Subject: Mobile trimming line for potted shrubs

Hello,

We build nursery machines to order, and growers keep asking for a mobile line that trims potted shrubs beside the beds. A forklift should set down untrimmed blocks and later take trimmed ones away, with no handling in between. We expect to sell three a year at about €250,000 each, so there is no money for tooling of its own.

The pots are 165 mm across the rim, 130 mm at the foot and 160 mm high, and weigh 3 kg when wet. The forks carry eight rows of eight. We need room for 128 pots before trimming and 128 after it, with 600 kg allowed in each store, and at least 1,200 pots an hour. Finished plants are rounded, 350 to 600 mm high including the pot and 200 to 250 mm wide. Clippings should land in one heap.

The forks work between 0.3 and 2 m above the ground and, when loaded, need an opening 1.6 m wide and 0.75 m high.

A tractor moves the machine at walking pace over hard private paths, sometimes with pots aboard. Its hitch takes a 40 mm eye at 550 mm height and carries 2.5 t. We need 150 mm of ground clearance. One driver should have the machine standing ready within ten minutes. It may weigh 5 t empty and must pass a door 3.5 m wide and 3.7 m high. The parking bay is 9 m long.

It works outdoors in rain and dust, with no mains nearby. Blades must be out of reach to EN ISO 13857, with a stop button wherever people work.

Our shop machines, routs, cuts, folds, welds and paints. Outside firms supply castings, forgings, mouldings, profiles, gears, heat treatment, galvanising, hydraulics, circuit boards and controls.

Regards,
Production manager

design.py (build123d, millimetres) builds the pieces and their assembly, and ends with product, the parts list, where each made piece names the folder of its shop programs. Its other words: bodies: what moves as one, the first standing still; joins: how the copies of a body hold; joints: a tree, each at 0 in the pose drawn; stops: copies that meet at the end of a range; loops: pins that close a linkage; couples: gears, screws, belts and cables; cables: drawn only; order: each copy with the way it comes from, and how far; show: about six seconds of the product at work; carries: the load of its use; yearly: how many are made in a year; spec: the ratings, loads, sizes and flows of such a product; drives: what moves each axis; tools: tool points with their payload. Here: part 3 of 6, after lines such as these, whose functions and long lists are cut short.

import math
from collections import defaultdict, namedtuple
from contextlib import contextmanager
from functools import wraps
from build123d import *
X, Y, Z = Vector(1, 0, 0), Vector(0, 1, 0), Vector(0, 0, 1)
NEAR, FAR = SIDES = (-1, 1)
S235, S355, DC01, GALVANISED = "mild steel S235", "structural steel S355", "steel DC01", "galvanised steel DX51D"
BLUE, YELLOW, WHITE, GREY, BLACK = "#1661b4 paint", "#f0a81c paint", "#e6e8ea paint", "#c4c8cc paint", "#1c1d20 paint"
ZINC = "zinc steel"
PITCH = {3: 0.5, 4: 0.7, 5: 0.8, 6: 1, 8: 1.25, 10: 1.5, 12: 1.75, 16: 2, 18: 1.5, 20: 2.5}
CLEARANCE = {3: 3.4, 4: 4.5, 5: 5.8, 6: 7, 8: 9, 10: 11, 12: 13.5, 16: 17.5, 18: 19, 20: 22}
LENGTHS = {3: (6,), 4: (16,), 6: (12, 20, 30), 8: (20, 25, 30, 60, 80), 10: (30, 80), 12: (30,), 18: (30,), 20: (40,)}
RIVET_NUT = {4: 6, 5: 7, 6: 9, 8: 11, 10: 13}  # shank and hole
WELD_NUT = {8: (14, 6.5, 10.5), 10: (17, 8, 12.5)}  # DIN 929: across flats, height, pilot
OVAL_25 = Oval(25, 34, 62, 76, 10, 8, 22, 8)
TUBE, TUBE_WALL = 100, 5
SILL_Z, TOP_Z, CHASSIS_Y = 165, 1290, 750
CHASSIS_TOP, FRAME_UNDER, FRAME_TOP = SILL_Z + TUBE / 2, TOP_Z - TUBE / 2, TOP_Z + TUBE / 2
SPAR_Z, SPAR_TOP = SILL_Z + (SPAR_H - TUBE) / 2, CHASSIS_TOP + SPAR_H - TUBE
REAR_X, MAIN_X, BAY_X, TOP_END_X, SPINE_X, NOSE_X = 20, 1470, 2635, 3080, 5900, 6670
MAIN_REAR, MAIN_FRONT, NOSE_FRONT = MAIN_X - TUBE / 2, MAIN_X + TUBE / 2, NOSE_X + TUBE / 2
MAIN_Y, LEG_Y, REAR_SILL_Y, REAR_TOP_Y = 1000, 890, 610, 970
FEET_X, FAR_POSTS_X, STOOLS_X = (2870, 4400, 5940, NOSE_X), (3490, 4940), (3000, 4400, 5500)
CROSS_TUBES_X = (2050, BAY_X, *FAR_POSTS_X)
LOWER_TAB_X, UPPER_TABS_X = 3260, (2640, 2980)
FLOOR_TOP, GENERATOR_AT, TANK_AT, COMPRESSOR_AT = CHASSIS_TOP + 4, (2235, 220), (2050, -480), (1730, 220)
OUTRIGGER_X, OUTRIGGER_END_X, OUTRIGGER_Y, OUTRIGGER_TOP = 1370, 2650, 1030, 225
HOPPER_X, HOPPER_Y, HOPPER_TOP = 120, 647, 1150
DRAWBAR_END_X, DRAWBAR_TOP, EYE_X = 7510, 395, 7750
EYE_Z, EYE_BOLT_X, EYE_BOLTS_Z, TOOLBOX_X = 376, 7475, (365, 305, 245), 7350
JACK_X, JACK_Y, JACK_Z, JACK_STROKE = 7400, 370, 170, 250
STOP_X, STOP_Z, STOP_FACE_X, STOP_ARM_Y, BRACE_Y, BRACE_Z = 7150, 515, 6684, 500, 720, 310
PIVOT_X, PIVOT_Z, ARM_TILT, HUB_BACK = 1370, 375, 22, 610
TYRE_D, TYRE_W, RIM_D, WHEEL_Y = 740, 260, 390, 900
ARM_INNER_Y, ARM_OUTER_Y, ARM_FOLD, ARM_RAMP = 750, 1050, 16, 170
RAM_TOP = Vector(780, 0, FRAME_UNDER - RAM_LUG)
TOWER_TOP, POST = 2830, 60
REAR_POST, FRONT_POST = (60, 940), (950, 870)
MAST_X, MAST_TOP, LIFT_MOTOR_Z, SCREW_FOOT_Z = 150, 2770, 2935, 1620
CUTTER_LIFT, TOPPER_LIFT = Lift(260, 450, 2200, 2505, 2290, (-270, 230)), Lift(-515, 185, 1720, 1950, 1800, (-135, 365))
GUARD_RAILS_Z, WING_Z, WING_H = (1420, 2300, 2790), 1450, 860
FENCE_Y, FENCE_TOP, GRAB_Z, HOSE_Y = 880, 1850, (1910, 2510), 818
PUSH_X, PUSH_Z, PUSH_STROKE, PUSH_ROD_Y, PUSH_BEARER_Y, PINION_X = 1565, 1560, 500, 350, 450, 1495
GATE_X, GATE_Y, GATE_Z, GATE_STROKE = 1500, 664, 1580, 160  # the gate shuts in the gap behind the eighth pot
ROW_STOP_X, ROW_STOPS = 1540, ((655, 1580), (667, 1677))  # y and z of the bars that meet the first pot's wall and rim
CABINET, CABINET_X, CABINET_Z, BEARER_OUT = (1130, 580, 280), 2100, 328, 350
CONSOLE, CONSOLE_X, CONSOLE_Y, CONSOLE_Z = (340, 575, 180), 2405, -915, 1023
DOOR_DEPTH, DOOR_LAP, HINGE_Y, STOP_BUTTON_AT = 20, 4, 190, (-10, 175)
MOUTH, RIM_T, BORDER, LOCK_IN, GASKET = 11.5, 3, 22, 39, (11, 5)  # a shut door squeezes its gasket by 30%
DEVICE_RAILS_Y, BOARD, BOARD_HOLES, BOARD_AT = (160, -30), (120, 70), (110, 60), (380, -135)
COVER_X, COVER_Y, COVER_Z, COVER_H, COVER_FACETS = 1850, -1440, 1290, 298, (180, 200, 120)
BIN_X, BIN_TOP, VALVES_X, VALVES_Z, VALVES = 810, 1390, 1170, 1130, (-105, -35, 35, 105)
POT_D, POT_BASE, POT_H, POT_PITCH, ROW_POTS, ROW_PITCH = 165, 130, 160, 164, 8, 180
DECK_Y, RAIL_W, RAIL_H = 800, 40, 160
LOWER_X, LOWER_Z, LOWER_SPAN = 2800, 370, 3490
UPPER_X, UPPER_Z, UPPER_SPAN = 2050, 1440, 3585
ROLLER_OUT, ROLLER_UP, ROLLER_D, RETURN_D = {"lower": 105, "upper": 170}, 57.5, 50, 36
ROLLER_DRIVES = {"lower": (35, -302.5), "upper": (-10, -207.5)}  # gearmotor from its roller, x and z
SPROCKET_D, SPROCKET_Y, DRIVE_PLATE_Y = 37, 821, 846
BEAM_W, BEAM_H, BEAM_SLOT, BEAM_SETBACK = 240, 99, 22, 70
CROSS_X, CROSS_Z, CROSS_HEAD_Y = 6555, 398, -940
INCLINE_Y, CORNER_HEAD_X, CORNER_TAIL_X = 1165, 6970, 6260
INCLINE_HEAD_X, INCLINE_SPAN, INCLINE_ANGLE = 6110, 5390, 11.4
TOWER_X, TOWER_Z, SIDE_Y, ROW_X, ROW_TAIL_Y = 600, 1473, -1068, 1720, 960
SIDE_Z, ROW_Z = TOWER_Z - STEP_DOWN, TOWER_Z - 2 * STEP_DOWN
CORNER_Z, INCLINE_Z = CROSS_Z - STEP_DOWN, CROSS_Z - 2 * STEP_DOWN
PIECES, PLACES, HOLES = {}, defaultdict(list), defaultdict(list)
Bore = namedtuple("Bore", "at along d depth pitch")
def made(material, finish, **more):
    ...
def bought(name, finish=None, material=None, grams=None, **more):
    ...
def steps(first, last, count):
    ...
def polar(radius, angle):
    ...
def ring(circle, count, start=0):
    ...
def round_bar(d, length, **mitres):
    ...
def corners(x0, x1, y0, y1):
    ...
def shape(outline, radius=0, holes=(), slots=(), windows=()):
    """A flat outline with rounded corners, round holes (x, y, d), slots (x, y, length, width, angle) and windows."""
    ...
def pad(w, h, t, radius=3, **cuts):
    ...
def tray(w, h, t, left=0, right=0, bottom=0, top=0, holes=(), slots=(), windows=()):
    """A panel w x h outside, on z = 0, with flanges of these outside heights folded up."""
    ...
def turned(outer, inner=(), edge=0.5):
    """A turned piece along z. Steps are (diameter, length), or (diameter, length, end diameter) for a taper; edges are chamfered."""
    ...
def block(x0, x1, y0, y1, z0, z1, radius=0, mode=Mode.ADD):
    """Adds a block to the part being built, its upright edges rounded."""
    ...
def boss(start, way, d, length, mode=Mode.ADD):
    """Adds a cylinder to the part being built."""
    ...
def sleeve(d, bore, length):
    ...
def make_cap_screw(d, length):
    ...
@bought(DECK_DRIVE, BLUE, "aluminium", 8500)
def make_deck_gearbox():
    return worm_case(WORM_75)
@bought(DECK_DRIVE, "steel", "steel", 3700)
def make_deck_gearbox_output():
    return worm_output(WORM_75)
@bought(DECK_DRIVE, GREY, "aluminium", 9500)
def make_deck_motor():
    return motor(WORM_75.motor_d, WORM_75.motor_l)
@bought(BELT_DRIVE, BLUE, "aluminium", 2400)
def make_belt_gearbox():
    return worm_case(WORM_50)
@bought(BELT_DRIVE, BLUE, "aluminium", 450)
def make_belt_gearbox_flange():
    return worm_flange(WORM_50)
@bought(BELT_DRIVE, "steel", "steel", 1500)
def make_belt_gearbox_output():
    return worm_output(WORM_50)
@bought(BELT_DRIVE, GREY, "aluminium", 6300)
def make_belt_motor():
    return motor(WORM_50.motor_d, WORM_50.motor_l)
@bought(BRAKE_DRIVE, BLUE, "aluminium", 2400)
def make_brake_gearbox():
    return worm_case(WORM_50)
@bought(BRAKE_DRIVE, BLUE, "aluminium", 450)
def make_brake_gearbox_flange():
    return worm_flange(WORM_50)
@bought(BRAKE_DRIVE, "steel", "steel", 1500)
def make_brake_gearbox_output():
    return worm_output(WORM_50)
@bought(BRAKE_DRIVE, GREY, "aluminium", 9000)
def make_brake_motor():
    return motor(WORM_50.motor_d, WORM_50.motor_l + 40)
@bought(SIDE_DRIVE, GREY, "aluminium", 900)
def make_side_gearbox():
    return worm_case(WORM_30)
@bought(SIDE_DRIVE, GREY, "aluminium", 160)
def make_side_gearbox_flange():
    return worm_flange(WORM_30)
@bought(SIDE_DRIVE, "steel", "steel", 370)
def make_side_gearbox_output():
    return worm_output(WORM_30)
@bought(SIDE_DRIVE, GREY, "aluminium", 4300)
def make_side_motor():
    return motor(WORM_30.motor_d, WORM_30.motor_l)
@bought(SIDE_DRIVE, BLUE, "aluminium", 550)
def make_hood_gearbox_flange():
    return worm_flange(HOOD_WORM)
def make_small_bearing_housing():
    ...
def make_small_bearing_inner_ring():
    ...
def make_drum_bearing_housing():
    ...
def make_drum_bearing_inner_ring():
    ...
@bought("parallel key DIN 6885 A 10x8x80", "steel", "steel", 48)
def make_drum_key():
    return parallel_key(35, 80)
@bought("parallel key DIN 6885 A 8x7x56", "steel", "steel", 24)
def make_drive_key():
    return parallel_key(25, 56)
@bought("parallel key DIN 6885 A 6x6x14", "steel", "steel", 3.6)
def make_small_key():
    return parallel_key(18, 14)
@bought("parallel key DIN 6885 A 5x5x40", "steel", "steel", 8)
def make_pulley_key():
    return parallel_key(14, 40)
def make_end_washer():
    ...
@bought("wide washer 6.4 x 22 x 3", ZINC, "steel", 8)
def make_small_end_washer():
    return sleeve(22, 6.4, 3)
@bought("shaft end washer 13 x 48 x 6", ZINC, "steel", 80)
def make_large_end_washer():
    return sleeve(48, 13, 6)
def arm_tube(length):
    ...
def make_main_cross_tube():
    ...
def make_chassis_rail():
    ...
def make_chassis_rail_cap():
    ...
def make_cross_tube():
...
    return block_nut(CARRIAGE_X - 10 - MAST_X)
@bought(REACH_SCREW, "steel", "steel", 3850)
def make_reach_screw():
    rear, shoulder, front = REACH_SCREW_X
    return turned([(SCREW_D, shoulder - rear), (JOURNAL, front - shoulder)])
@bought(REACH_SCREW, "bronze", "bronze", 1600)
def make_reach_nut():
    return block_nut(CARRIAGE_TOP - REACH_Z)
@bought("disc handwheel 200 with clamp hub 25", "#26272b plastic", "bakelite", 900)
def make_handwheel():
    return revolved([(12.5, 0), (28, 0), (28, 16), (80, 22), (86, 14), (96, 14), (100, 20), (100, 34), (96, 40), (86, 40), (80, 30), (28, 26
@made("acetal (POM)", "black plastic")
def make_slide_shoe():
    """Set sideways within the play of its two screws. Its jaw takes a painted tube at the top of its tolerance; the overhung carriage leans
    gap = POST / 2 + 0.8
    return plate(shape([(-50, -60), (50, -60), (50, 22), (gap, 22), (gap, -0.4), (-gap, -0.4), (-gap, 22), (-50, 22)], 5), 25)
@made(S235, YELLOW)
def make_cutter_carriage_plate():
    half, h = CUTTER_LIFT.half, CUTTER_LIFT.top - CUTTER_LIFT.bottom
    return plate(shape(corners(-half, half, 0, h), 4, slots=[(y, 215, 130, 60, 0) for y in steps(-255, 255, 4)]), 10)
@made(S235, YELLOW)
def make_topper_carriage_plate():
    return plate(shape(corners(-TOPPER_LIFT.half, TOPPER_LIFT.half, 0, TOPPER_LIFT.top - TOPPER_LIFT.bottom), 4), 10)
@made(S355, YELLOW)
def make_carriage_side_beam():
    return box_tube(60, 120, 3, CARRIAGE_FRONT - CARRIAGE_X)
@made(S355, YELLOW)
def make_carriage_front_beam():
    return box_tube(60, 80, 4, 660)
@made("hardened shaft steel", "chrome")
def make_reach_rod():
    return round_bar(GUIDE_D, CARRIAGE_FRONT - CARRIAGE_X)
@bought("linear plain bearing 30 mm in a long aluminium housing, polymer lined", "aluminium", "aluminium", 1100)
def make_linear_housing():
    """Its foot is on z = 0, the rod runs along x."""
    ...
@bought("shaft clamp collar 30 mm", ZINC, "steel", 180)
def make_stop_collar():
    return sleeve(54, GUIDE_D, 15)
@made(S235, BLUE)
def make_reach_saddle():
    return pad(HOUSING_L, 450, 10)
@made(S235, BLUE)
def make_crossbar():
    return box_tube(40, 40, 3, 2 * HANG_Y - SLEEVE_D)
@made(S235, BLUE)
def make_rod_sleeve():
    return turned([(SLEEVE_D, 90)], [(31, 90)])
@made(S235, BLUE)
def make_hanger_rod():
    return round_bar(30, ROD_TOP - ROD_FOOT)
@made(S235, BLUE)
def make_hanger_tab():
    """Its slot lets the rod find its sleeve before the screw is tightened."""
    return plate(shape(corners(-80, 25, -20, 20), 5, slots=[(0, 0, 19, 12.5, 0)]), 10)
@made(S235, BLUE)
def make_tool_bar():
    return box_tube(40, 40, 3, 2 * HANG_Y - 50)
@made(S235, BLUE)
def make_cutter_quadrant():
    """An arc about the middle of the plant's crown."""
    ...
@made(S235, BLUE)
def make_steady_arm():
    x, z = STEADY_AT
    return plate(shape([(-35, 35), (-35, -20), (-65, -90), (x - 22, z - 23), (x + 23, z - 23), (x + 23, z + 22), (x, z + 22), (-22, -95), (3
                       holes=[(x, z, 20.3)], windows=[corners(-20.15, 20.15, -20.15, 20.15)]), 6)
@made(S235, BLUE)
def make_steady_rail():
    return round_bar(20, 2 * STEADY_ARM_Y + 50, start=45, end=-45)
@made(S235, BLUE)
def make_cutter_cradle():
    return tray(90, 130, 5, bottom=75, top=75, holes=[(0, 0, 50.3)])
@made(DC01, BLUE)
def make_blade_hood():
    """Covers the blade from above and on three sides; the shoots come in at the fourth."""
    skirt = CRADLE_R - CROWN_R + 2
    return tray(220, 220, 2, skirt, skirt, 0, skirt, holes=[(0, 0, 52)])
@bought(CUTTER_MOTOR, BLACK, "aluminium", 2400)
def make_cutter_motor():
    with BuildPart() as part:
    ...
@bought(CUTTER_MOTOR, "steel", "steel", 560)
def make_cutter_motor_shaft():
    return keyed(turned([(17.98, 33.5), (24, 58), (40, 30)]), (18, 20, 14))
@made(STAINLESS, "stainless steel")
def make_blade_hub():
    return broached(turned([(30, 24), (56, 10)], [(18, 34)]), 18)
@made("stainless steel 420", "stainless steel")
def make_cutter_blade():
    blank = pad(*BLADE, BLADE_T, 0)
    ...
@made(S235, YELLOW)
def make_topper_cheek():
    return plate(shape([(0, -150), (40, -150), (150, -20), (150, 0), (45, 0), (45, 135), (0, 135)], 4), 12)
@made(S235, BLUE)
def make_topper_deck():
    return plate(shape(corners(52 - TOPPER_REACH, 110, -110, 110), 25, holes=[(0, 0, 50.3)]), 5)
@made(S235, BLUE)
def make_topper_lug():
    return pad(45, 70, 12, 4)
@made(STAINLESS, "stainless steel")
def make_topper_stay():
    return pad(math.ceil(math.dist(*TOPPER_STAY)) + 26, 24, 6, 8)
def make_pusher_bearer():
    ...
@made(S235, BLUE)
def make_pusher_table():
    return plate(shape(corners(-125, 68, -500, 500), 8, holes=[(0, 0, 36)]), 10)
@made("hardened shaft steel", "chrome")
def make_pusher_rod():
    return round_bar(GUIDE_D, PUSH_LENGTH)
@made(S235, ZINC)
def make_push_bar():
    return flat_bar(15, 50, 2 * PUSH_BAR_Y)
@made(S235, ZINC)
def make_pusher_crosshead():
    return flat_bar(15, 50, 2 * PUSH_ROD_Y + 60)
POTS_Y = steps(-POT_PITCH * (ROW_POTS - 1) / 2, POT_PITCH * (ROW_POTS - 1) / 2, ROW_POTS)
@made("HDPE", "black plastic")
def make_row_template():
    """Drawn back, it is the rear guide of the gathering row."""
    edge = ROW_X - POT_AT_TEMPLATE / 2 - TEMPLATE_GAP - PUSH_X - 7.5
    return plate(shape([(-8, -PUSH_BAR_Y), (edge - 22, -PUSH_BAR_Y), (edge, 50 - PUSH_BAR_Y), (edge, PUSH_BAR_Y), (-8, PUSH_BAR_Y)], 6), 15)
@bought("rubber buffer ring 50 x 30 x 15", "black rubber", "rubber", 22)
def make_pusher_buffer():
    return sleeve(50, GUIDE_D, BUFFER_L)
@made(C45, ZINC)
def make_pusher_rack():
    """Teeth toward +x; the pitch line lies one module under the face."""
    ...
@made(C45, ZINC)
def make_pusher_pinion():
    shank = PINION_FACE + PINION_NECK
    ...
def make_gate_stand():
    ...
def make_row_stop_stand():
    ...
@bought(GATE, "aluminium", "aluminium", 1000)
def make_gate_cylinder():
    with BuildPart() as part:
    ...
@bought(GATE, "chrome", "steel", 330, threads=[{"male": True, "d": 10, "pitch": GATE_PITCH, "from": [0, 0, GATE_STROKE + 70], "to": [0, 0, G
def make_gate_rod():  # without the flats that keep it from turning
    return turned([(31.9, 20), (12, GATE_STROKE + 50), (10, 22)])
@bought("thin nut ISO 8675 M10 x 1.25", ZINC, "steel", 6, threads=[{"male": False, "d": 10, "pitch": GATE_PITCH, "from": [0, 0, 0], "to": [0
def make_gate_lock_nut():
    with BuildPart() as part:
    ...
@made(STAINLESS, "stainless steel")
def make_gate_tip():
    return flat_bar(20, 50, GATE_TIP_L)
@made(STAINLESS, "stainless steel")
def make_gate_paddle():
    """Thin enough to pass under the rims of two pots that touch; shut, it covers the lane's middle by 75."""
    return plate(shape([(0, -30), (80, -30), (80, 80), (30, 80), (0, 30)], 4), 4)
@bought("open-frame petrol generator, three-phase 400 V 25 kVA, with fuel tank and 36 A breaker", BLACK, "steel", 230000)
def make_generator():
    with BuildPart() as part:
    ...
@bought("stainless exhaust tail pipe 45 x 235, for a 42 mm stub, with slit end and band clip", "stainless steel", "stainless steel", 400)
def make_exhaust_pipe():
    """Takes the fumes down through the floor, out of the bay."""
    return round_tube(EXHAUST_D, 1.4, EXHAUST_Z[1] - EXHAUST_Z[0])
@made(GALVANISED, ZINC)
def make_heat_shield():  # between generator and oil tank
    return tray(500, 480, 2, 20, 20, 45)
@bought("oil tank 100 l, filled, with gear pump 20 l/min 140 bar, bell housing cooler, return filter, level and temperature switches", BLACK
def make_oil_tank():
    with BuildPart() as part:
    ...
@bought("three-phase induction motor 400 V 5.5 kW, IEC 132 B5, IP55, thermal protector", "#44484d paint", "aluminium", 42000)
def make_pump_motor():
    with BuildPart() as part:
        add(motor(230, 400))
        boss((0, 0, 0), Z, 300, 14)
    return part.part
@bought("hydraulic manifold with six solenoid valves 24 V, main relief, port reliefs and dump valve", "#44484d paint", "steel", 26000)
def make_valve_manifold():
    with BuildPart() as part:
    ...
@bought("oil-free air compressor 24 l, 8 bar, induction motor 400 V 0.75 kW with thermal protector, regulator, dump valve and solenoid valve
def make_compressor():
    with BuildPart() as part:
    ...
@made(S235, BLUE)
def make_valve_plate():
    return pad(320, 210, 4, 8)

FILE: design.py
@bought("sectional three-way flow control valve G3/8, 210 bar, with O-ring faces, knob, gauge and filter bowl", GREY, "aluminium", 1100)
def make_flow_valve():
    with BuildPart() as part:
        block(-30, 30, -35, 35, 0, 44, 4)
        block(VALVES[1], VALVES[2], -20, 20, 6, 42)
        boss((0, 35, 24), Y, 26, 25)
        boss((0, 55, 24), Y, 40, 45)
        boss((0, -35, 24), -Y, 40, 55)
        boss((0, -90, 24), -Y, 18, 20)
        boss((0, 0, 44), Z, 36, 30)
    return part.part


def enclosure(size, **cuts):
    """Back, roof and floor in one."""
    w, h, depth = size
    return tray(w - 4, h, 2, bottom=depth + MOUTH, top=depth + MOUTH, **cuts)


def enclosure_end(size):
    return pad(size[2] + MOUTH, size[1], 2, 0)


def enclosure_front(size):
    """The rim that the gaskets press on; the cams of the locks catch behind it."""
    x, y = (side / 2 - BORDER + 0.3 for side in size[:2])
    return pad(*size[:2], RIM_T, 2, windows=[corners(-x, x, -y, y)])


def gasket(w, h):
    width, t = GASKET
    with BuildPart() as part:
        block(-w / 2, w / 2, -h / 2, h / 2, 0, t, 4)
        block(width - w / 2, w / 2 - width, width - h / 2, h / 2 - width, 0, t, 2, Mode.SUBTRACT)
    return part.part


def door(w=CABINET[0] / 2, h=CABINET[1], **cuts):
    """It laps over the shell on three sides."""
    return tray(w + DOOR_LAP - 2, h + 2 * DOOR_LAP, 2, 0, *[DOOR_DEPTH] * 3, **cuts)


FAN_CUT, OUTLET_CUT, OUTLET_AT, TALL_CUT, TALL_Y = 177, 92, (165, 175), 292, -30
ENTRY, ENTRY_Z = (520, 50), 55


def cabinet_shell():
    return enclosure(CABINET, slots=[(0, ENTRY_Z - CABINET[1] / 2, *ENTRY, 0)])


@made(DC01, WHITE)
def make_near_cabinet_shell():
    return cabinet_shell()


@made(DC01, WHITE)
def make_far_cabinet_shell():
    return cabinet_shell()


@made(DC01, WHITE)
def make_cabinet_front():
    return enclosure_front(CABINET)


@made(DC01, WHITE)
def make_cabinet_mullion():  # comes out to let the mounting plate pass
    return tray(2 * BORDER, CABINET[1] - 2 * BORDER, RIM_T, bottom=45, top=45)


@bought("door gasket, closed-cell EPDM foam 11 x 5, self-adhesive, 2.2 m", "black rubber", "foam", 20)
def make_cabinet_gasket():
    return gasket(CABINET[0] / 2 - 10, CABINET[1] - 10)


@made(DC01, WHITE)
def make_cabinet_end():
    return enclosure_end(CABINET)


def square(x, y, size):
    return corners(x - size / 2, x + size / 2, y - size / 2, y + size / 2)


@made(DC01, WHITE)
def make_switch_door():
    return door(windows=[square(*OUTLET_AT, OUTLET_CUT)])


@made(DC01, WHITE)
def make_fan_door():
    return door(windows=[square(0, 0, FAN_CUT)])


def tall_vent_door(k):
    return door(windows=[corners(-FAN_CUT / 2, FAN_CUT / 2, -k * TALL_Y - TALL_CUT / 2, -k * TALL_Y + TALL_CUT / 2)])


@made(DC01, WHITE)
def make_outlet_door():
    return tall_vent_door(1)


@made(DC01, WHITE)
def make_stop_door():
    return tall_vent_door(-1)


@made(GALVANISED, ZINC)
def make_mounting_plate():
    return pad(1060, 450, 3)


@made(S235, WHITE)
def make_plate_boss():
    return round_bar(20, 20)


@made(DC01, WHITE)
def make_console_shell():
    return enclosure(CONSOLE, holes=[(0, ENTRY_Z - CONSOLE[1] / 2, 32)])


@made(DC01, WHITE)
def make_console_end():
    return enclosure_end(CONSOLE)


@made(DC01, WHITE)
def make_console_switch_end():
    return enclosure_end(CONSOLE)


@made(DC01, WHITE)
def make_console_door():
    return door(*CONSOLE[:2])


@made(DC01, WHITE)
def make_console_front():
    return enclosure_front(CONSOLE)


@bought("door gasket, closed-cell EPDM foam 11 x 5, self-adhesive, 1.8 m", "black rubber", "foam", 16)
def make_console_gasket():
    return gasket(CONSOLE[0] - 10, CONSOLE[1] - 10)


@made(S355, BLUE)
def make_console_arm():
    return arm_tube(-CONSOLE_Y - DECK_Y - 8)


@made(S235, BLUE)
def make_console_plate():
    return pad(200, 160, 8, 10)


CABLE_ENTRY = "rubber membrane cable entry grommet 520 x 50, IP65, clip-in"


def cable_entry():
    """Each cable pierces the membrane, which grips and seals it."""
    with BuildPart() as part:
        for grow, z0, z1, mode in ((0, 0, 16, Mode.ADD), (12, -4, 0, Mode.ADD), (-8, -4, 12, Mode.SUBTRACT)):
            with BuildSketch(Plane.XY.offset(z0)):
                SlotOverall(ENTRY[0] + grow, ENTRY[1] + grow)
            extrude(amount=z1 - z0, mode=mode)
    return part.part


@bought(CABLE_ENTRY + ", cabinet side", "black rubber", "rubber EPDM", 230)
def make_near_entry_grommet():
    return cable_entry()


@bought(CABLE_ENTRY + ", incline side", "black rubber", "rubber EPDM", 230)
def make_far_entry_grommet():
    return cable_entry()


@bought("rubber cable grommet 32 for a 12 mm cable, IP65, clip-in", "black rubber", "rubber EPDM", 12)
def make_grommet():
    return turned([(40, 4), (32, 8)], [(12, 12)])


@bought("weld-on cabinet hinge, frame half with a stop at 90 degrees", WHITE, "steel", 55)
def make_hinge_body():
    """About its pin, which runs along y; the shell lies toward -x."""
    with BuildPart() as part:
        boss((0, -25, 0), Y, 9.6, 25)
        block(-4, 4, -25, 0, -8, 0)
        block(-5 - DOOR_LAP, 11, -25, 0, -14, -5)
        block(7, 11, -25, 0, -8, 5)
        boss((0, -25, 0), Y, 5, 25, Mode.SUBTRACT)
    return part.part


@bought("weld-on cabinet hinge, door half", WHITE, "steel", 22)
def make_hinge_leaf():
    with BuildPart() as part:
        boss((0, 0.1, 0), Y, 9.6, 22)
        block(-5, 0, 0.1, 22.1, 0, 20)
        boss((0, 0, 0), Y, 5.3, 23, Mode.SUBTRACT)
    return part.part


@bought("grooved hinge pin 5 x 45 with head", "stainless steel", "steel", 8)
def make_hinge_pin():
    return turned([(5, 45), (9, 2.5)])


@bought("earth stud M6, weld-on, with nut, toothed washer and lug", "brass", "steel", 10)
def make_earth_stud():
    return turned([(16, 9), (6, 6)])


def panel_device(head):
    """For a 22.5 panel hole, IEC 60947-5-1: the body lies under z = 0, the steps of the head above it."""
    with BuildPart() as part:
        boss((0, 0, -45), Z, 22.4, 45)
        z = 0
        for d, length in head:
            boss((0, 0, z), Z, d, length)
            z += length
    return part.part


LOCK = "quarter-turn cabinet lock with sprung detent and clamp nut, IP65"


@bought(LOCK, "black plastic", "zinc", 70)
def make_door_lock():
    with BuildPart() as part:
        boss((0, 0, -18), Z, 22.4, 18)
        block(-14, 14, -24, 24, 0, 6, 10)
        boss((0, 0, -18), Z, 10.1, 24, Mode.SUBTRACT)
    return part.part


@bought(LOCK, "black plastic", "zinc", 18)
def make_door_lock_insert():
    return turned([(10, 24.2), (16, 4)])


@bought("cranked cam for a quarter-turn lock, with its screw M5", ZINC, "steel", 16,
        threads=[{"male": True, "d": 5, "pitch": PITCH[5], "from": [0, 0, -18.1], "to": [0, 0, -10.1]}])
def make_door_lock_cam():  # its square drive isn't drawn
    grip = MOUTH - DOOR_DEPTH
    with BuildPart() as part:
        boss((0, 0, -18.1), Z, 5, 8)
        boss((0, 0, -24), Z, 9, 3)
        block(-8, 15, -7, 7, -21, -18.1)
        block(12, 15, -7, 7, -21, grip - 3)
        ramp = [(2, grip), (9, grip - 2.5), (9, grip - 4)]  # draws the door onto its gasket
        extrude(Plane.YZ.offset(12) * shape(ramp + [(-y, z) for y, z in reversed(ramp)]), 16, dir=X)
    return part.part


@bought("push button 22 mm, 24 V, IP66, with clamp nut", "black plastic", "PA6", 30)
def make_push_button():
    return panel_device([(30, 8), (23, 5)])


@bought("emergency stop button 22 mm, 24 V, two channels, IP66, with clamp nut", "#d3202a plastic", "PA6", 50)
def make_emergency_stop_button():
    return panel_device([(34, 8), (22, 10), (40, 14)])


def rotary_switch():
    with BuildPart() as part:
        add(panel_device([(54, 24)]))
        block(-36, 36, -36, 36, 0, 8, 6)
        block(-7, 7, -30, 30, 8, 38, 3)
    return part.part


@bought("main switch 400 V 40 A, three poles, with clamp nut", "#d8481c plastic", "PA6", 200)
def make_main_switch():
    return rotary_switch()


@bought("lockable mode selector switch 24 V, with clamp nut", "black plastic", "PA6", 150)
def make_mode_switch():
    return rotary_switch()


def louvre(w, h, depth, rim=24):
    with BuildPart() as part:
        block(-w / 2 - rim, w / 2 + rim, -h / 2 - rim, h / 2 + rim, 0, 10, 6)
        block(-w / 2, w / 2, -h / 2, h / 2, -depth, 0, 2)
        block(3 - w / 2, w / 2 - 3, 3 - h / 2, h / 2 - 3, -depth, 2, mode=Mode.SUBTRACT)
        with GridLocations(0, 16, 1, h // 16):
            Box(w - 10, 7, 20, mode=Mode.SUBTRACT)
    return part.part


def filter_fan(h):
    with BuildPart() as part:
        add(louvre(FAN_CUT, h, 60))
        boss((0, 0, -60), Z, 60, 35)
        with Locations((0, 0, -55)):
            Box(FAN_CUT - 2, 12, 10)
            Box(12, h - 2, 10)
    return part.part


@bought("brushless filter fan 24 V 12 W, clip-in", "#cfd2d2 plastic", "ASA", 700)
def make_filter_fan():
    return filter_fan(FAN_CUT)


@bought("brushless filter fan 24 V 12 W with grille 225 x 340, clip-in", "#cfd2d2 plastic", "ASA", 880)
def make_tall_filter_fan():
    return filter_fan(TALL_CUT)


@bought("outlet filter 115, clip-in", "#cfd2d2 plastic", "ASA", 100)
def make_outlet_filter():
    return louvre(OUTLET_CUT, OUTLET_CUT, 20, 11.5)


def hat_rail(length):
    """EN 60715, 35 x 7.5."""
    half = [(13.5, 0), (13.5, 6.5), (17.5, 6.5), (17.5, 7.5), (12.5, 7.5), (12.5, 1)]
    with BuildPart() as part:
        extrude(Plane.YZ * shape(half + [(-y, z) for y, z in reversed(half)]), length / 2, both=True)
    return part.part


@bought("top-hat rail 35 x 7.5 x 1020", ZINC, "steel", 380)
def make_top_hat_rail():
    return hat_rail(1020)


# Width, height, depth, poles
DEVICES = {"Inverter": (72, 170, 140, 4), "Controller": (240, 100, 75, 20), "Safety relay": (45, 100, 115, 4),
           "Power supply": (70, 125, 125, 4), "Contactor": (45, 85, 95, 3), "Circuit breaker": (54, 85, 75, 3),
           "Residual current breaker": (72, 85, 75, 4), "Terminal strip": (400, 60, 48, 40), "Cabinet heater": (50, 90, 60, 2)}


def rail_device(w, h, depth, poles):
    """Clips on a top-hat rail along x, with a row of terminals above and below its face."""
    with BuildPart() as part:
        block(-w / 2, w / 2, -h / 2, h / 2, 2, 0.75 * depth, 1)
        block(-w / 2, w / 2, -0.3 * h, 0.3 * h, 2, depth, 1)
        block(-w, w, -17.5, 17.5, 0, 7.5, mode=Mode.SUBTRACT)
        block(-0.35 * w, 0.35 * w, 0, 0.2 * h, depth - 1, depth, mode=Mode.SUBTRACT)
        with Locations((0, 0, 0.75 * depth)), GridLocations(w / poles, 0.8 * h, poles, 2):
            Box(0.5 * w / poles, 6, 8, mode=Mode.SUBTRACT)
    return part.part


@bought("frequency inverter 400 V 0.75 kW 2.3 A with safe torque off and brake output, rail clip", "#3a3f45 plastic", "PC", 1100)
def make_inverter():
    return rail_device(*DEVICES["Inverter"])


@bought("PLC 24 V with 40 inputs, 32 outputs, encoder counters and radio receiver, rail clip", "#4a5560 plastic", "PC", 1100)
def make_controller():
    return rail_device(*DEVICES["Controller"])


@bought("safety relay 24 V, two channels, manual reset, feedback loop, rail clip", "#e8c21a plastic", "PC", 300)
def make_safety_relay():
    return rail_device(*DEVICES["Safety relay"])


@bought("power supply 400 V to 24 V 20 A, rail clip", "aluminium", "aluminium", 1300)
def make_power_supply():
    return rail_device(*DEVICES["Power supply"])


@bought("contactor 400 V 40 A with mirror contact, coil 24 V with suppressor, rail clip", "#8d9298 plastic", "PA6", 450)
def make_contactor():
    return rail_device(*DEVICES["Contactor"])


@bought("circuit breaker 400 V 16 A, three poles, rail clip", "#dcdedd plastic", "PA6", 340)
def make_circuit_breaker():
    return rail_device(*DEVICES["Circuit breaker"])


@bought("residual current breaker 400 V 40 A type B, rail clip", "#dcdedd plastic", "PA6", 450)
def make_residual_current_breaker():
    return rail_device(*DEVICES["Residual current breaker"])


@bought("terminal strip, 40 three-tier blocks with earth and 24 V fuses, rail clip", "#8d9298 plastic", "PA6", 700)
def make_terminal_strip():
    return rail_device(*DEVICES["Terminal strip"])


@bought("PTC cabinet heater 24 V 30 W with thermostat and thermal fuse, rail clip", "aluminium", "aluminium", 300)
def make_cabinet_heater():
    return rail_device(*DEVICES["Cabinet heater"])


@made("FR4", "green")
def make_sensor_board():
    with BuildPart() as part:
        with BuildSketch():
            Rectangle(*BOARD)
            with GridLocations(*BOARD_HOLES, 2, 2):
                Circle(1.6, mode=Mode.SUBTRACT)
        extrude(amount=1.6)
    return part.part


@bought("STANDOFF M3x12")
def make_board_standoff():
    return sleeve(4.2, 3, 12)


@bought("LED signal column 24 V 3 W, three tiers, IP65, with foot", "#d8641c plastic", "PC", 450)
def make_stack_light():
    return turned([(70, 6), (24, 130), (54, 40), (50, 2), (54, 44), (50, 2), (54, 44), (50, 2), (54, 44)])


@bought("LED signal lamp 24 V 2 W, IP65, on a wall foot", "#d3302a plastic", "PC", 220)
def make_forklift_lamp():
    with BuildPart() as part:
        block(30, 70, -42, 42, 0, 6, 4)
        block(35, 70, -20, 20, 0, 48, 4)
        boss((40, 0, 27), -X, 40, 120)
    return part.part


@bought("LED beacon 24 V 2 W on a box with emergency stop button, IP65", "#e8842a plastic", "PC", 300)
def make_beacon():
    with BuildPart() as part:
        block(-35, 35, -55, 55, 0, 5, 4)
        block(-35, 35, -35, 35, 0, 35, 6)
        boss((0, 0, 35), Z, 44, 45)
        boss((35, 0, 19), X, 30, 18)
    return part.part


SENSOR_ARM, SENSOR_L, SENSOR_NOSE = 68, 60, {"Photocell": 10, "Home switch": 26}


def barrel_sensor(nose):
    with BuildPart() as part:
        block(-20, 20, -12, 12, 0, 4, 3)
        block(-13, 13, 0, SENSOR_ARM + 17, 0, 4, 3)
        boss((0, SENSOR_ARM, -nose), Z, 18, SENSOR_L)
    return part.part


@bought("photocell M18 24 V PNP with M12 plug, on a bracket", ZINC, "steel", 160)
def make_photocell():
    return barrel_sensor(SENSOR_NOSE["Photocell"])


@bought("inductive proximity switch M18 24 V PNP, range 8 mm, with M12 plug, on a bracket", ZINC, "steel", 160)
def make_home_switch():
    return barrel_sensor(SENSOR_NOSE["Home switch"])


@bought("emergency stop button in a box, 24 V, two channels, IP66, with cable gland", "#d3202a plastic", "PC", 220)
def make_stop_box():
    with BuildPart() as part:
        block(-15, 15, -52, 52, 0, 5, 4)
        block(-34, 34, -34, 34, 0, 50, 6)
        boss((0, 0, 50), Z, 22, 12)
        boss((0, 0, 62), Z, 40, 14)
    return part.part


CAPTIVE_WASHERS = (9, 0.8), (8, 0.5)  # plain and wave washer: diameter, thickness
CAPTIVE_H = sum(t for _, t in CAPTIVE_WASHERS)


@bought("socket cap screw M4x16, grade 8.8, with captive wave spring washer and plain washer, DIN 6900", ZINC, "steel",
        threads=[{"male": True, "d": 4, "pitch": PITCH[4], "from": [0, 0, 0], "to": [0, 0, CAPTIVE_H - 16]}])
def make_housing_screw():
    """Goes in dry through the polycarbonate foot of a lamp or stop box: the plain washer spreads its load, the wave washer keeps it tight."""
    with BuildPart() as part:
        add(Pos(0, 0, CAPTIVE_H) * make_cap_screw(4, 16))
        z = 0
        for d, t in CAPTIVE_WASHERS:
            boss((0, 0, z), Z, d, t)
            z += t
    return part.part


@bought("cable coupler 400 V 10 A, seven poles, IP67, on a foot", "#e6e8ea plastic", "PA6", 90)
def make_cable_coupler():
    with BuildPart() as part:
        block(-12, 12, -30, 10, 0, 4, 3)
        boss((0, -14, 17), -Y, 32, 44)
        boss((0, -14, 17), -Y, 24, 62)
    return part.part

# ---------------------------------------------------------------- The work
def pots(places):
    outline = [(0, 0), (POT_BASE / 2, 0), (POT_D / 2 - 3, POT_H - 12), (POT_D / 2, POT_H - 12), (POT_D / 2, POT_H), (POT_D / 2 - 5, POT_H), (POT_D / 2 - 6, POT_H - 15), (0, POT_H - 15)]
    with BuildPart() as part:
        add([Pos(0, y) * revolved(outline) for y in places])
    return part.part


def shrubs(places):
    """Faceted crowns on their stems."""
    tiers = [(0, 30), (22, 24), (40, 66), (72, 92), (104, 88), (130, 62), (146, 18)]
    rings = [[Vector(*polar(r * (1 if (k + level) % 3 else 0.8), 30 * k + 15 * level), z + 5 * (k % 2) * (0 < level < 6)) for k in range(12)] for level, (z, r) in enumerate(tiers)]
    facets = [rings[0], rings[-1]] + [facet for low, high in zip(rings, rings[1:]) for k in range(12) for facet in ([low[k - 1], low[k], high[k - 1]], [low[k], high[k], high[k - 1]])]
    crown = Solid(Shell([Face(Wire.make_polygon(facet)) for facet in facets]))
    with BuildPart() as part:
        add([Pos(0, y) * Rot(0, 0, 90 * k) * crown for k, y in enumerate(places)])
        if len(places) > 1:
            block(-25, 25, places[0], places[-1], 60, 105)
    return part.part


@bought("nursery pot 165 mm with soil", "#2c3324 plastic", "PP", 2600, prop=True)
def make_pot():
    return pots([0])


@bought("shrub", "#6f9422 plastic", "wood", 400, prop=True)
def make_shrub():
    return shrubs([0])


@bought("eight nursery pots 165 mm with soil, rim to rim", "#2c3324 plastic", "PP", ROW_POTS * 2600, prop=True)
def make_pot_row():
    return pots(POTS_Y)


@bought("eight shrubs", "#6f9422 plastic", "wood", ROW_POTS * 400, prop=True)
def make_shrub_row():
    return shrubs(POTS_Y)


# ---------------------------------------------------------------- Placing and fastening
BODIES = defaultdict(list, frame=[])
WHERE, ORDER, JOINS, JOINTS, COUPLES, DRIVES, STOPS, LOOPS = {}, [], [], [], [], [], [], []
Bench = namedtuple("Bench", "place body steps")
BENCHES = [Bench(Location(), "frame", ORDER)]
STEP_OF, NUT_STEPS = {}, {}


def at(x=0, y=0, z=0, up=Z, across=None):
    """A place: the piece's origin, the way of its z axis and the way of its x axis."""
    return Plane((x, y, z), x_dir=across or (Y if abs(Vector(up).X) > 0.9 else X), z_dir=up).location


def side_on(x, y, z):
    """A plate drawn as seen from the loading side."""
    return at(x, y, z, -Y, X)


def end_on(x, y, z):
    """A plate drawn as seen from the front."""
    return at(x, y, z, X, Y)


def point(p, place=None):
    return ((place or BENCHES[-1].place) * Pos(Vector(p))).position


def direction(v, place=None):
    return (point(v, place) - point((0, 0, 0), place)).normalized()


def figures(v, digits=6):
    return [round(c, digits) + 0 for c in v]


@contextmanager
def local(place=Location(), body=None):
    """What follows is measured from this place, and moves with this body."""
    BENCHES.append(Bench(BENCHES[-1].place * place, body or BENCHES[-1].body, BENCHES[-1].steps))
    yield
    BENCHES.pop()


@contextmanager
def group(name, way=Z, travel=None, place=Location(), body=None):
    """What follows is built aside, and then comes in from that way."""
    BENCHES.append(Bench(BENCHES[-1].place * place, body or BENCHES[-1].body, []))
    yield
    done = BENCHES.pop()
    BENCHES[-1].steps.append({"group": name, "steps": done.steps})
    fit(["@" + name], way, travel)


def fit(names, way=Z, travel=None):
    """One step of assembly: from one way, along several moves, or spliced in place."""
    if isinstance(way, str):
        how = {"in_place": way}
    elif isinstance(way, list):
        how = {"path": [figures(direction(move) * move.length) for move in way]}
    else:
        how = {"from": figures(direction(way)), "travel": travel or 200}
    BENCHES[-1].steps.append({"put": list(names), **how})
    STEP_OF[names[0]] = BENCHES[-1].steps, BENCHES[-1].steps[-1]


def copy(make, place, body=None):
    title = getattr(make, "piece", make)
    PLACES[title].append(BENCHES[-1].place * place)
    name = f"{title}-{len(PLACES[title])}"
    WHERE[name] = PLACES[title][-1]
    BODIES[body or BENCHES[-1].body].append(name)
    return name


def join(name, **joins):
    for kind, others in joins.items():
        JOINS.extend([name, other, kind] for other in ([others] if isinstance(others, str) else others))


def put(make, place=Location(), way=Z, travel=None, body=None, **joins):
    name = copy(make, place, body)
    fit([name], way, travel)
    join(name, **joins)
    return name

def bore(names, start, along, d, depth, tapped=False, fine=None):
    """A hole through these copies where they stand; every copy of each piece gets it."""
    pitch = (fine or PITCH[d]) if tapped else 0
    for name in [names] if isinstance(names, str) else names:
        title, own = name.rpartition("-")[0], WHERE[name].inverse() * BENCHES[-1].place
        hole = Bore(tuple(figures(point(start, own), 3)), tuple(figures(direction(along, own))), d, depth, pitch)
        if hole not in HOLES[title]:
            HOLES[title].append(hole)
            if tapped and "bought" in PIECES[title]:
                end = figures(Vector(hole.at) + Vector(hole.along) * depth)
                PIECES[title].setdefault("threads", []).append({"male": False, "d": d, "pitch": pitch, "from": hole.at, "to": end})


def screw(d, length, cap=False):
    """Grade 8.8. The thread lock is a polyamide patch, DIN 267-28, which harms no plastic."""
    title = f"{'Cap screw' if cap else 'Bolt'} M{d}x{length} with thread lock"
    PIECES.setdefault(title, {"bought": f"{'ISO4762' if cap else 'ISO4017'} M{d}x{length}", "finish": ZINC})
    return title


def facing(p, way):
    return Plane(Vector(p), z_dir=way).location


def fix_nuts(title, name, d, height, seats, host, way, how):
    """Nuts go into their piece before it is built in."""
    thread = {"male": False, "d": d, "pitch": PITCH[d], "from": [0, 0, 0], "to": [0, 0, height]}
    PIECES.setdefault(title, {"bought": name, "finish": ZINC if how == "crimp" else "steel", "material": "steel", "threads": [thread]})
    body = next(body for body, copies in BODIES.items() if host in copies)
    nuts = [copy(title, seat, body) for seat in seats]
    for nut in nuts:
        join(nut, **{how: host})
    if host not in NUT_STEPS:
        (bench, step), NUT_STEPS[host] = STEP_OF[host], [{"put": [host]}]
        bench.insert(bench.index(step), {"group": f"{host} with nuts", "steps": NUT_STEPS[host]})
        step["put"] = [f"@{host} with nuts"]
    NUT_STEPS[host].append({"put": nuts, "from": figures(direction(way)), "travel": 3 * d})


def rivet_nuts(wall):
    """For a tube or sheet that is too thin to tap."""
    def fix(d, points, way, host):
        for p in points:
            bore(host, p, -way, RIVET_NUT[d], wall)
        fix_nuts(f"Rivet nut M{d}", f"rivet nut M{d}, steel, flush head, knurled shank", d, 2 * d, [facing(p, -way) for p in points], host, way, "crimp")
        return 2 * d
    return fix


def weld_nuts(wall):
    """Behind a plate that is too thin to tap."""
    def fix(d, points, way, host):
        for p in points:
            bore(host, p, -way, WELD_NUT[d][2], wall)
        fix_nuts(f"Weld nut M{d}", f"weld nut DIN 929 M{d}", d, WELD_NUT[d][1], [facing(Vector(p) - way * wall, -way) for p in points], host, -way, "weld")
        return wall + d
    return fix


def bolts(d, points, way, grip, through, into, cap=False, reach=None, title=None, then=None, tube=0, nuts=None):
    """Screws that come from that way and clamp grip mm onto the points, where the last piece is tapped or has nuts.
    In a tube of that depth they clamp one wall only, and are reached through a hole in the other."""
    reach = nuts(d, points, way, into) if nuts else reach or d
    length = next(n for n in LENGTHS[d] if n >= max(grip + reach, 25 * bool(tube or cap)))
    names = []
    for p in map(Vector, points):
        bore(through, p + way * grip, -way, CLEARANCE[d], grip)
        if not nuts:
            bore(into, p, -way, d, length - grip + 2 * PITCH[d], True)
        if tube:
            bore(through, p + way * tube, -way, 2 * d, grip)
        names.append(copy(title or screw(d, length, cap or tube or d < 6), facing(p + way * grip, way)))
    fit(names, [way * (tube + length + 5), then] if then else way, tube + length + 5)


def ball_bearing(rings, place, way, shaft, hub, body):
    inner, outer = copy(rings[0], place), copy(rings[1], place, body)
    fit([inner, outer], way, 60)
    join(inner, press=shaft)
    join(outer, press=hub)


def retain(shaft, p, way, make=make_end_washer, d=8, t=4, then=None):
    """An end washer at p, and its screw in the end of the shaft."""
    put(make, facing(p, way), [way * 20, then] if then else way, 20)
    bolts(d, [p], way, t, [], shaft, reach=1.5 * d, then=then)


def joint(name, kind, p, axis, on=None, **more):
    """The body of this name moves on the one being built."""
    JOINTS.append({"name": name, "type": kind, "on": on or BENCHES[-1].body, "moves": name, "at": figures(point(p)), "axis": figures(direction(axis)), **more})
    return name


def drive(name, fixed, moving, rated, peak, speed, **more):
    DRIVES.append({"joint": name, "by": [fixed, moving], "rated": rated, "peak": peak, "speed": speed, **more})


def stops(name, ends, *pairs):
    STOPS.extend({"joint": name, "at": end, "between": list(pair)} for end, pair in zip(ends, pairs))


def flange_bearing(b, place, wall, shaft, body, nuts):
    housing, inner = (make_small_bearing_housing, make_small_bearing_inner_ring) if b is OVAL_25 else (make_drum_bearing_housing, make_drum_bearing_inner_ring)
    with local(place):
        parts = copy(housing, at()), copy(inner, at(), body)
        fit(parts)
        join(parts[1], clamp=shaft)
        bolts(b.screw, [(s * b.centres / 2, 0, 0) for s in SIDES], Z, b.foot, parts[0], wall, nuts=nuts)
    return parts[1]


TERMINALS = {}


def gearmotor(w, kit, body, hand=1, box=-X, key=X):
    """On the plane z = 0, output along z, motor toward -y, worm on the side of hand. Gives flange, case and output."""
    case, flange, output, engine = kit
    middle = w.flange_l + w.width / 2
    parts = [copy(case, at(0, 0, middle, Z * hand, X * hand)), copy(output, at(0, 0, middle, Z, key), body),
             copy(engine, at(hand * w.offset, -w.neck, middle, -Y, box))]
    parts += [copy(flange, at())] if flange else []
    fit(parts)
    TERMINALS[body] = point((w.motor_d / 2 + 38, 0, 24 + 0.3 * w.motor_d), WHERE[parts[2]]), direction(box)
    return parts[-1 if flange else 0], parts[0], parts[1]


def flange_bolts(w, wall, t, flange):
    bolts(8 if w.bore > 20 else 6, [(x, y, 0) for x, y in ring(w.circle, 4, 45)], -Z, t, wall, flange, reach=10)


def earth_stud(name, place, on):
    with local(place):
        put(make_earth_stud, travel=30, weld=on)
        TERMINALS[name] = point(Z * 15), direction(Z)


# ---------------------------------------------------------------- Layout: the welded frame
FRAME, STANDS = {}, defaultdict(list)


def stand_for(conveyor_name, make, p, out, on, up=Z):
    """A stand whose face meets the conveyor's flank at p."""
    name = put(make, at(*(Vector(p) + out * 4), out, up.cross(out)), up, weld=on)
    STANDS[conveyor_name].append(WHERE[name])


def chassis():
    FRAME["main sill"] = main = put(make_main_cross_tube, at(MAIN_X, -MAIN_Y, SILL_Z, Y))
    rails = [put(make_chassis_rail, at(MAIN_FRONT, s * CHASSIS_Y, SPAR_Z, X), X, weld=main) for s in SIDES]
    crosses = [put(make_cross_tube, at(x, TUBE / 2 - CHASSIS_Y, SILL_Z, Y), weld=rails) for x in CROSS_TUBES_X]
    root = put(make_spine_cross_tube, at(SPINE_X - TUBE / 2, TUBE / 2 - CHASSIS_Y, SPAR_Z, Y), weld=rails)
    spine = put(make_drawbar_tube, at(SPINE_X, 0, SPAR_Z, X), weld=root)
    FRAME["nose"] = nose = put(make_nose_tube, at(NOSE_X, -DECK_Y, SPAR_Z, Y), X, weld=[spine, *rails])
    FRAME["floor"] = put(make_bay_floor, at(CROSS_TUBES_X[0], 0, FLOOR_TOP - 2), weld=[main, *rails, *crosses[:2]])
    earth_stud("frame earth", at(BAY_X, -620, CHASSIS_TOP), crosses[1])
    stand_for("cross belt", make_short_stand, (CROSS_X - BEAM_W / 2, 0, CROSS_Z), -X, spine)
    for s, rail in zip(SIDES, rails):
        out = Y * s
        FRAME["rail", s] = rail
        put(make_chassis_rail_cap, end_on(MAIN_FRONT - 2, s * CHASSIS_Y, (CHASSIS_TOP + SPAR_TOP) / 2 - 1), weld=rail)
        FRAME["corner plate", s] = put(make_corner_plate, side_on(NOSE_FRONT, s * (DECK_Y + 5), 0), out, weld=[rail, nose])
        stand_for("cross belt", make_short_stand, (CROSS_X + BEAM_W / 2, s * 600, CROSS_Z), X, nose)
        for x in FEET_X:
            leg = put(make_foot_tube, at(x, s * CHASSIS_Y, 10), out if x < NOSE_X else X, weld=rail if x < NOSE_X else nose)
            put(make_foot_plate, at(x, s * CHASSIS_Y, 5), out, weld=leg)
        for x in STOOLS_X:
            put(make_deck_stool, at(x, s * (DECK_Y - 30), SPAR_TOP), weld=rail)
        FRAME["outrigger", s] = side = put(make_outrigger_side, at(OUTRIGGER_X, s * OUTRIGGER_Y, OUTRIGGER_TOP - 70, X, out), out, weld=main)
        end = put(make_outrigger_end, at(OUTRIGGER_END_X, s * DECK_Y, OUTRIGGER_TOP - 70, out, X), weld=[side, rail])
        tread = put(make_outrigger_plate, at(CABINET_X - 2, s * (DECK_Y + 128), OUTRIGGER_TOP + 1.5), weld=[side, end])
        FRAME["bearers", s] = [put(make_cabinet_bearer, at(CABINET_X - s * k * BEARER_OUT, s * (DECK_Y + 30), CABINET_Z - 50, out, X * s), weld=tread) for k in SIDES]
    FRAME["lower tab"] = put(make_deck_tab, side_on(LOWER_TAB_X, -DECK_Y - 4, LOWER_Z - 85), -Y, weld=rails[0])
    for x in (CROSS_X - 80, CROSS_X + 15):
        arm = put(make_corner_arm, at(x, DECK_Y + 10, 250, Y), Y, weld=FRAME["corner plate", FAR])
        stand_for("corner belt", make_middle_stand, (x, INCLINE_Y + BEAM_W / 2, CORNER_Z), Y, arm)


def drawbar():
    nose = FRAME["nose"]
    tube = put(make_drawbar_tube, at(NOSE_FRONT, 0, SPAR_Z, X), X, weld=nose)
    FRAME["drawbar"] = cheeks = [put(make_drawbar_cheek, side_on(DRAWBAR_END_X, s * 55, 0), Y * s, weld=tube) for s in SIDES]
    for s, cheek in zip(SIDES, cheeks):
        post = put(make_brace_post, at(NOSE_FRONT - 20, s * BRACE_Y, SPAR_TOP), weld=nose)
        put(make_drawbar_brace, at(NOSE_FRONT, s * BRACE_Y, BRACE_Z, (X - Y * s).normalized(), X + Y * s), weld=[post, cheek])
        carrier = put(make_stop_carrier, at(NOSE_FRONT, s * (DECK_Y - 30), SILL_Z + 15, X), X, weld=nose)
        FRAME["stop post", s] = put(make_stop_post, side_on(STOP_X, s * (DECK_Y + 5), STOP_Z), Y * s, weld=carrier)
    put(make_front_panel, at(STOP_X - 122, -DECK_Y - 40, 285, Y), -Y, weld=FRAME["stop post", NEAR])
    FRAME["shelf"] = put(make_toolbox_shelf, at(TOOLBOX_X, 0, DRAWBAR_TOP + 2.5), weld=cheeks)
    arm = put(make_jack_arm, at(JACK_X, 60, JACK_Z, Y), Y, weld=cheeks[1])
    FRAME["jack plate"] = put(make_jack_plate, side_on(JACK_X, JACK_Y - 57.5, JACK_Z), Y, weld=arm)


def rear_frame():
    main = FRAME["main sill"]
    sills = [put(make_cross_tube, at(REAR_X, s * REAR_SILL_Y, SILL_Z, X), -X, weld=main) for s in SIDES]
    FRAME["rear cross"] = cross = put(make_rear_cross_tube, at(REAR_X + TUBE / 2, 60 - LEG_Y, SILL_Z + TUBE, Y), weld=sills)
    walls = [put(make_hopper_side, side_on(HOPPER_X, s * (HOPPER_Y + 1.5), CHASSIS_TOP), weld=sill) for s, sill in zip(SIDES, sills)]
    for x in (HOPPER_X + 1.5, MAIN_REAR - 1.5):
        put(make_hopper_end, end_on(x, 0, CHASSIS_TOP + HOPPER_H / 2), weld=walls)
    put(make_clipping_chute, Pos(MAIN_REAR - 410, 0, HOPPER_TOP - 350) * Rot(0, -40, 0), weld=walls)
    legs = [put(make_rear_leg, at(REAR_X + 60, s * LEG_Y, CHASSIS_TOP), Y * s, weld=cross) for s in SIDES]
    posts = [put(make_pivot_post, at(MAIN_X, s * (MAIN_Y - 100), CHASSIS_TOP), weld=main) for s in SIDES]
    FRAME["mast bearer"] = bearer = put(make_mast_bearer, at(REAR_X + 100, -REAR_TOP_Y, TOP_Z, Y), weld=legs)
    FRAME["main top"] = top = put(make_main_cross_tube, at(MAIN_X, -MAIN_Y, TOP_Z, Y), weld=posts)
    for s, post in zip(SIDES, posts):
        out = Y * s
        FRAME["pivot post", s] = post
        put(make_mast_bearer_cap, side_on(REAR_X + 100, s * (REAR_TOP_Y + 2), TOP_Z), out, weld=bearer)
        put(make_tube_cap, side_on(MAIN_X, s * (MAIN_Y + 2), TOP_Z), out, weld=top)
        FRAME["outer top", s] = outer = put(make_outer_top_tube, at(REAR_X + 200, s * LEG_Y, TOP_Z, X), weld=[bearer, top])
        bay_post = put(make_bay_post, at(BAY_X, s * CHASSIS_Y, SPAR_TOP), weld=FRAME["rail", s])
        FRAME["inner top", s] = inner = put(make_inner_top_tube, at(MAIN_FRONT, s * CHASSIS_Y, TOP_Z, X), weld=[top, bay_post])
        put(make_tube_cap, end_on(TOP_END_X + 2, s * CHASSIS_Y, TOP_Z), X, weld=inner)
        FRAME["upper tabs", s] = [put(make_deck_tab, side_on(x, s * (DECK_Y + 4), UPPER_Z - 85), out, weld=inner) for x in UPPER_TABS_X]
        FRAME["ram lugs", s] = [put(make_ram_lug, at(RAM_TOP.X, s * LEG_Y + y, RAM_TOP.Z, Y), -Z, weld=outer) for y in (-22, 22)]
        lugs = [put(make_pivot_lug, side_on(PIVOT_X, s * y, PIVOT_Z), -X, weld=post) for y in (MAIN_Y - 180, MAIN_Y - 40)]
        FRAME["pivot", s] = put(make_pivot_housing, at(PIVOT_X, s * (ARM_INNER_Y + 3.5), PIVOT_Z, out), out, weld=lugs)
    put(make_cross_tube, at(BAY_X, TUBE / 2 - CHASSIS_Y, TOP_Z, Y), weld=[FRAME["inner top", s] for s in SIDES])
    cross = put(make_tower_cross_tube, at(FRONT_POST[0], TUBE / 2 - LEG_Y, TOP_Z, Y), weld=[FRAME["outer top", s] for s in SIDES])
    FRAME["pusher bearers"] = [put(make_pusher_bearer, at(FRONT_POST[0] - TUBE / 2, s * PUSH_BEARER_Y, (FRAME_TOP + PUSH_Z - 40) / 2, X), weld=[cross, top]) for s in SIDES]


INCLINE = Pos(INCLINE_HEAD_X, INCLINE_Y, INCLINE_Z) * Rot(0, INCLINE_ANGLE, 0) * Rot(0, 0, 180)
ROLLERS = {"lower": Vector(LOWER_X + LOWER_SPAN + ROLLER_OUT["lower"], 0, LOWER_Z + ROLLER_UP),
           "upper": Vector(UPPER_X - ROLLER_OUT["upper"], 0, UPPER_Z + ROLLER_UP)}
ROLLER_MOTORS = {deck: ROLLERS[deck] + Vector(x, 0, z) for deck, (x, z) in ROLLER_DRIVES.items()}
COVER_SIDE_X = COVER_X + sum(COVER_FACETS[:2])


def incline_z(x):
    return INCLINE_Z + (INCLINE_HEAD_X - x) * math.tan(math.radians(INCLINE_ANGLE))


def incline_arm(make_arm, make_stand, x, y, z, on):
    arm = put(make_arm, at(x, y, z, Y), Y, weld=on)
    with local(INCLINE):
        stand_for("incline belt", make_stand, (point((x, y, z), INCLINE.inverse()).X, BEAM_W / 2, 0), Y, arm)


def mountings():
    """Posts, arms and stands for everything that is bolted to the frame."""
    near_top = FRAME["inner top", NEAR]
    for x in FAR_POSTS_X:
        FRAME["far post", x] = post = put(make_far_post, at(x, DECK_Y + 40, SILL_Z - TUBE / 2), Y, weld=FRAME["rail", FAR])
        put(make_far_post_cap, at(x, DECK_Y + 40, UPPER_Z + RAIL_H / 2 - 2), weld=post)
        incline_arm(make_incline_post_arm, make_short_stand, x, DECK_Y + 80, incline_z(x) - 100, post)
    incline_arm(make_incline_foot_arm, make_long_stand, INCLINE_HEAD_X - 310, DECK_Y, SILL_Z, FRAME["rail", FAR])
    incline_arm(make_incline_top_arm, make_short_stand, FRONT_POST[0] + 200, LEG_Y + TUBE / 2, TOP_Z, FRAME["outer top", FAR])
    for k in SIDES:
        stand_for("side belt", make_middle_stand, ((TOWER_X + ROW_X) / 2 + k * 120, SIDE_Y + BEAM_W / 2, SIDE_Z), Y, FRAME["outer top", NEAR])
        for s in SIDES:
            stand_for("tower belt", make_short_stand, (TOWER_X + k * BEAM_W / 2, s * LEG_Y, TOWER_Z), X * k, FRAME["outer top", s])
            stand_for("row belt", make_short_stand, (ROW_X + k * BEAM_W / 2, s * CHASSIS_Y, TOWER_Z), X * k, FRAME["inner top", s])
    for deck, make, face, on in (("lower", make_lower_drive_spacer, DECK_Y + 10, FRAME["corner plate", NEAR]), ("upper", make_upper_drive_spacer, DECK_Y, near_top)):
        x, _, z = ROLLER_MOTORS[deck]
        FRAME["spacers", deck] = [put(make, at(x + k * 80, -(face + DRIVE_PLATE_Y - 8) / 2, z - 40), -Y, weld=on) for k in SIDES]
    FRAME["gate stand"] = put(make_gate_stand, end_on(GATE_X, -GATE_Y, GATE_Z), weld=FRAME["main top"])
    FRAME["row stop stand"] = put(make_row_stop_stand, end_on(ROW_STOP_X, CHASSIS_Y, GATE_Z), weld=FRAME["inner top", FAR])
    FRAME["cover arm"] = put(make_drive_cover_arm, at(COVER_SIDE_X - 22, -DECK_Y, COVER_Z + 20, -Y), -Y, weld=near_top)
    arm = put(make_console_arm, at(CONSOLE_X, -DECK_Y, TOP_Z, -Y), -Y, weld=near_top)
    FRAME["console plate"] = put(make_console_plate, side_on(CONSOLE_X, CONSOLE_Y + 4, TOP_Z), -Y, weld=arm)


LIFTS = {"cutter lift": CUTTER_LIFT, "topper lift": TOPPER_LIFT}
GUARD_X, GUARD_Z = REAR_POST[0] - 20, (GUARD_RAILS_Z[0] + GUARD_RAILS_Z[-1]) / 2


def tower():
    bearer, columns, roof_z = FRAME["mast bearer"], [], TOWER_TOP + 20
    for lift in LIFTS.values():
        for s in SIDES:
            columns.append(put(make_mast_column, at(MAST_X, lift.y + s * lift.half, FRAME_TOP), weld=bearer))
            FRAME["column", lift, s] = columns[-1]
            FRAME["stops", lift] = [put(make_lift_stop, at(MAST_X + POST / 2 + 17.5, lift.y + s * lift.half, z), X, weld=columns[-1])
                                    for z in (lift.bottom + lift.range[0] - 20, lift.top + lift.range[1])]
    FRAME["mast head"] = head = put(make_mast_head, at(MAST_X, -750, (MAST_TOP + TOWER_TOP) / 2, Y), weld=columns)
    for lift in LIFTS.values():
        FRAME["pedestal", lift] = put(make_motor_pedestal, at(MAST_X, lift.y, LIFT_MOTOR_Z, -Z), weld=head)
    for s in SIDES:
        out, turn = Y * s, s * ROOF_ANGLE
        FRAME["rear post", s] = rear = put(make_tower_post, at(REAR_POST[0], s * REAR_POST[1], FRAME_TOP, Z, X * s), weld=bearer)
        FRAME["front post", s] = front = put(make_tower_post, at(FRONT_POST[0], s * FRONT_POST[1], FRAME_TOP, Z, X * s), weld=FRAME["outer top", s])
        first = put(make_roof_rear_rail, at(REAR_X, s * REAR_POST[1], roof_z, X, out), weld=rear)
        kink = put(make_roof_kink, at(ROOF_KINK_X, s * REAR_POST[1], roof_z, X.rotate(Axis.Z, -turn), out.rotate(Axis.Z, -turn)), weld=first)
        last = put(make_roof_front_rail, at(ROOF_FRONT_X, s * FRONT_POST[1], roof_z, X, out), weld=[kink, front])
        put(make_roof_stay, at(STAY_FOOT[0], s * STAY_FOOT[1], TOWER_TOP + 10, X.rotate(Axis.Z, turn), out.rotate(Axis.Z, turn)), weld=[head, last])
        FRAME["fence post", s] = put(make_fence_post, at(MAIN_X, s * FENCE_Y, FRAME_TOP), weld=FRAME["main top"])
    fence = put(make_fence_front_rail, at(MAIN_X, -FENCE_Y - 20, FENCE_TOP - 20, Y), weld=[FRAME["fence post", s] for s in SIDES])
    for s in SIDES:
        put(make_fence_side_rail, at(FRONT_POST[0] + POST / 2, s * FENCE_Y, FENCE_TOP - 20, X), weld=[fence, FRAME["front post", s]])
    put(make_pusher_guard_rail, at(FRONT_POST[0] + POST / 2, FENCE_Y, FENCE_TOP + 20, X), weld=[fence, FRAME["front post", FAR]])
    stubs = [put(make_grab_rail_stub, at(FRONT_POST[0] + POST / 2, FRONT_POST[1], z, X), X, weld=FRAME["front post", FAR]) for z in GRAB_Z]
    put(make_grab_rail, at(FRONT_POST[0] + POST / 2 + 80, FRONT_POST[1], GRAB_Z[0] - 10), X, weld=stubs)
    FRAME["guard rails"] = [put(make_guard_rail, at(REAR_POST[0], POST / 2 - REAR_POST[1], z, Y), -X, weld=[FRAME["rear post", s] for s in SIDES]) for z in GUARD_RAILS_Z]
    for y in steps(-485, 485, 3):
        put(make_rear_guard, end_on(GUARD_X - 1, y, GUARD_Z), -X, weld=FRAME["guard rails"])


# ---------------------------------------------------------------- Layout: running gear and power unit
def ram_pin(p, s):
    """Through two lugs and the eye between them."""
    pin = put(make_ram_pin, at(*(p - Y * s * 28.5), Y * s), Y * s)
    retain(pin, p - Y * s * 28.5, -Y * s, then=X * -120)


def wheel(side, s, arm_plate):
    name, out = f"{side} wheel", Y * s
    joint(name, "hinge", (-HUB_BACK, s * WHEEL_Y, -HUB_DROP), Y)
    seat = at(-HUB_BACK, s * ARM_INNER_Y, -HUB_DROP, out)
    with group(name, -Z, 500, seat):
        axle, hub = copy(make_stub_axle, at()), copy(make_wheel_hub, at(), name)
        fit([axle, hub])
        with local(Pos(0, 0, WHEEL_Y - ARM_INNER_Y), name):
            rim = copy(make_wheel_rim, at())
            fit([rim, copy(make_tyre, at())])
            bolts(18, [(x, y, 35) for x, y in ring(205, 6)], Z, 10, rim, hub, title=make_wheel_bolt)
    with local(seat):
        bolts(20, [(x, y, 0) for x, y in corners(-48, 48, -48, 48)], -Z, 15, arm_plate, axle)
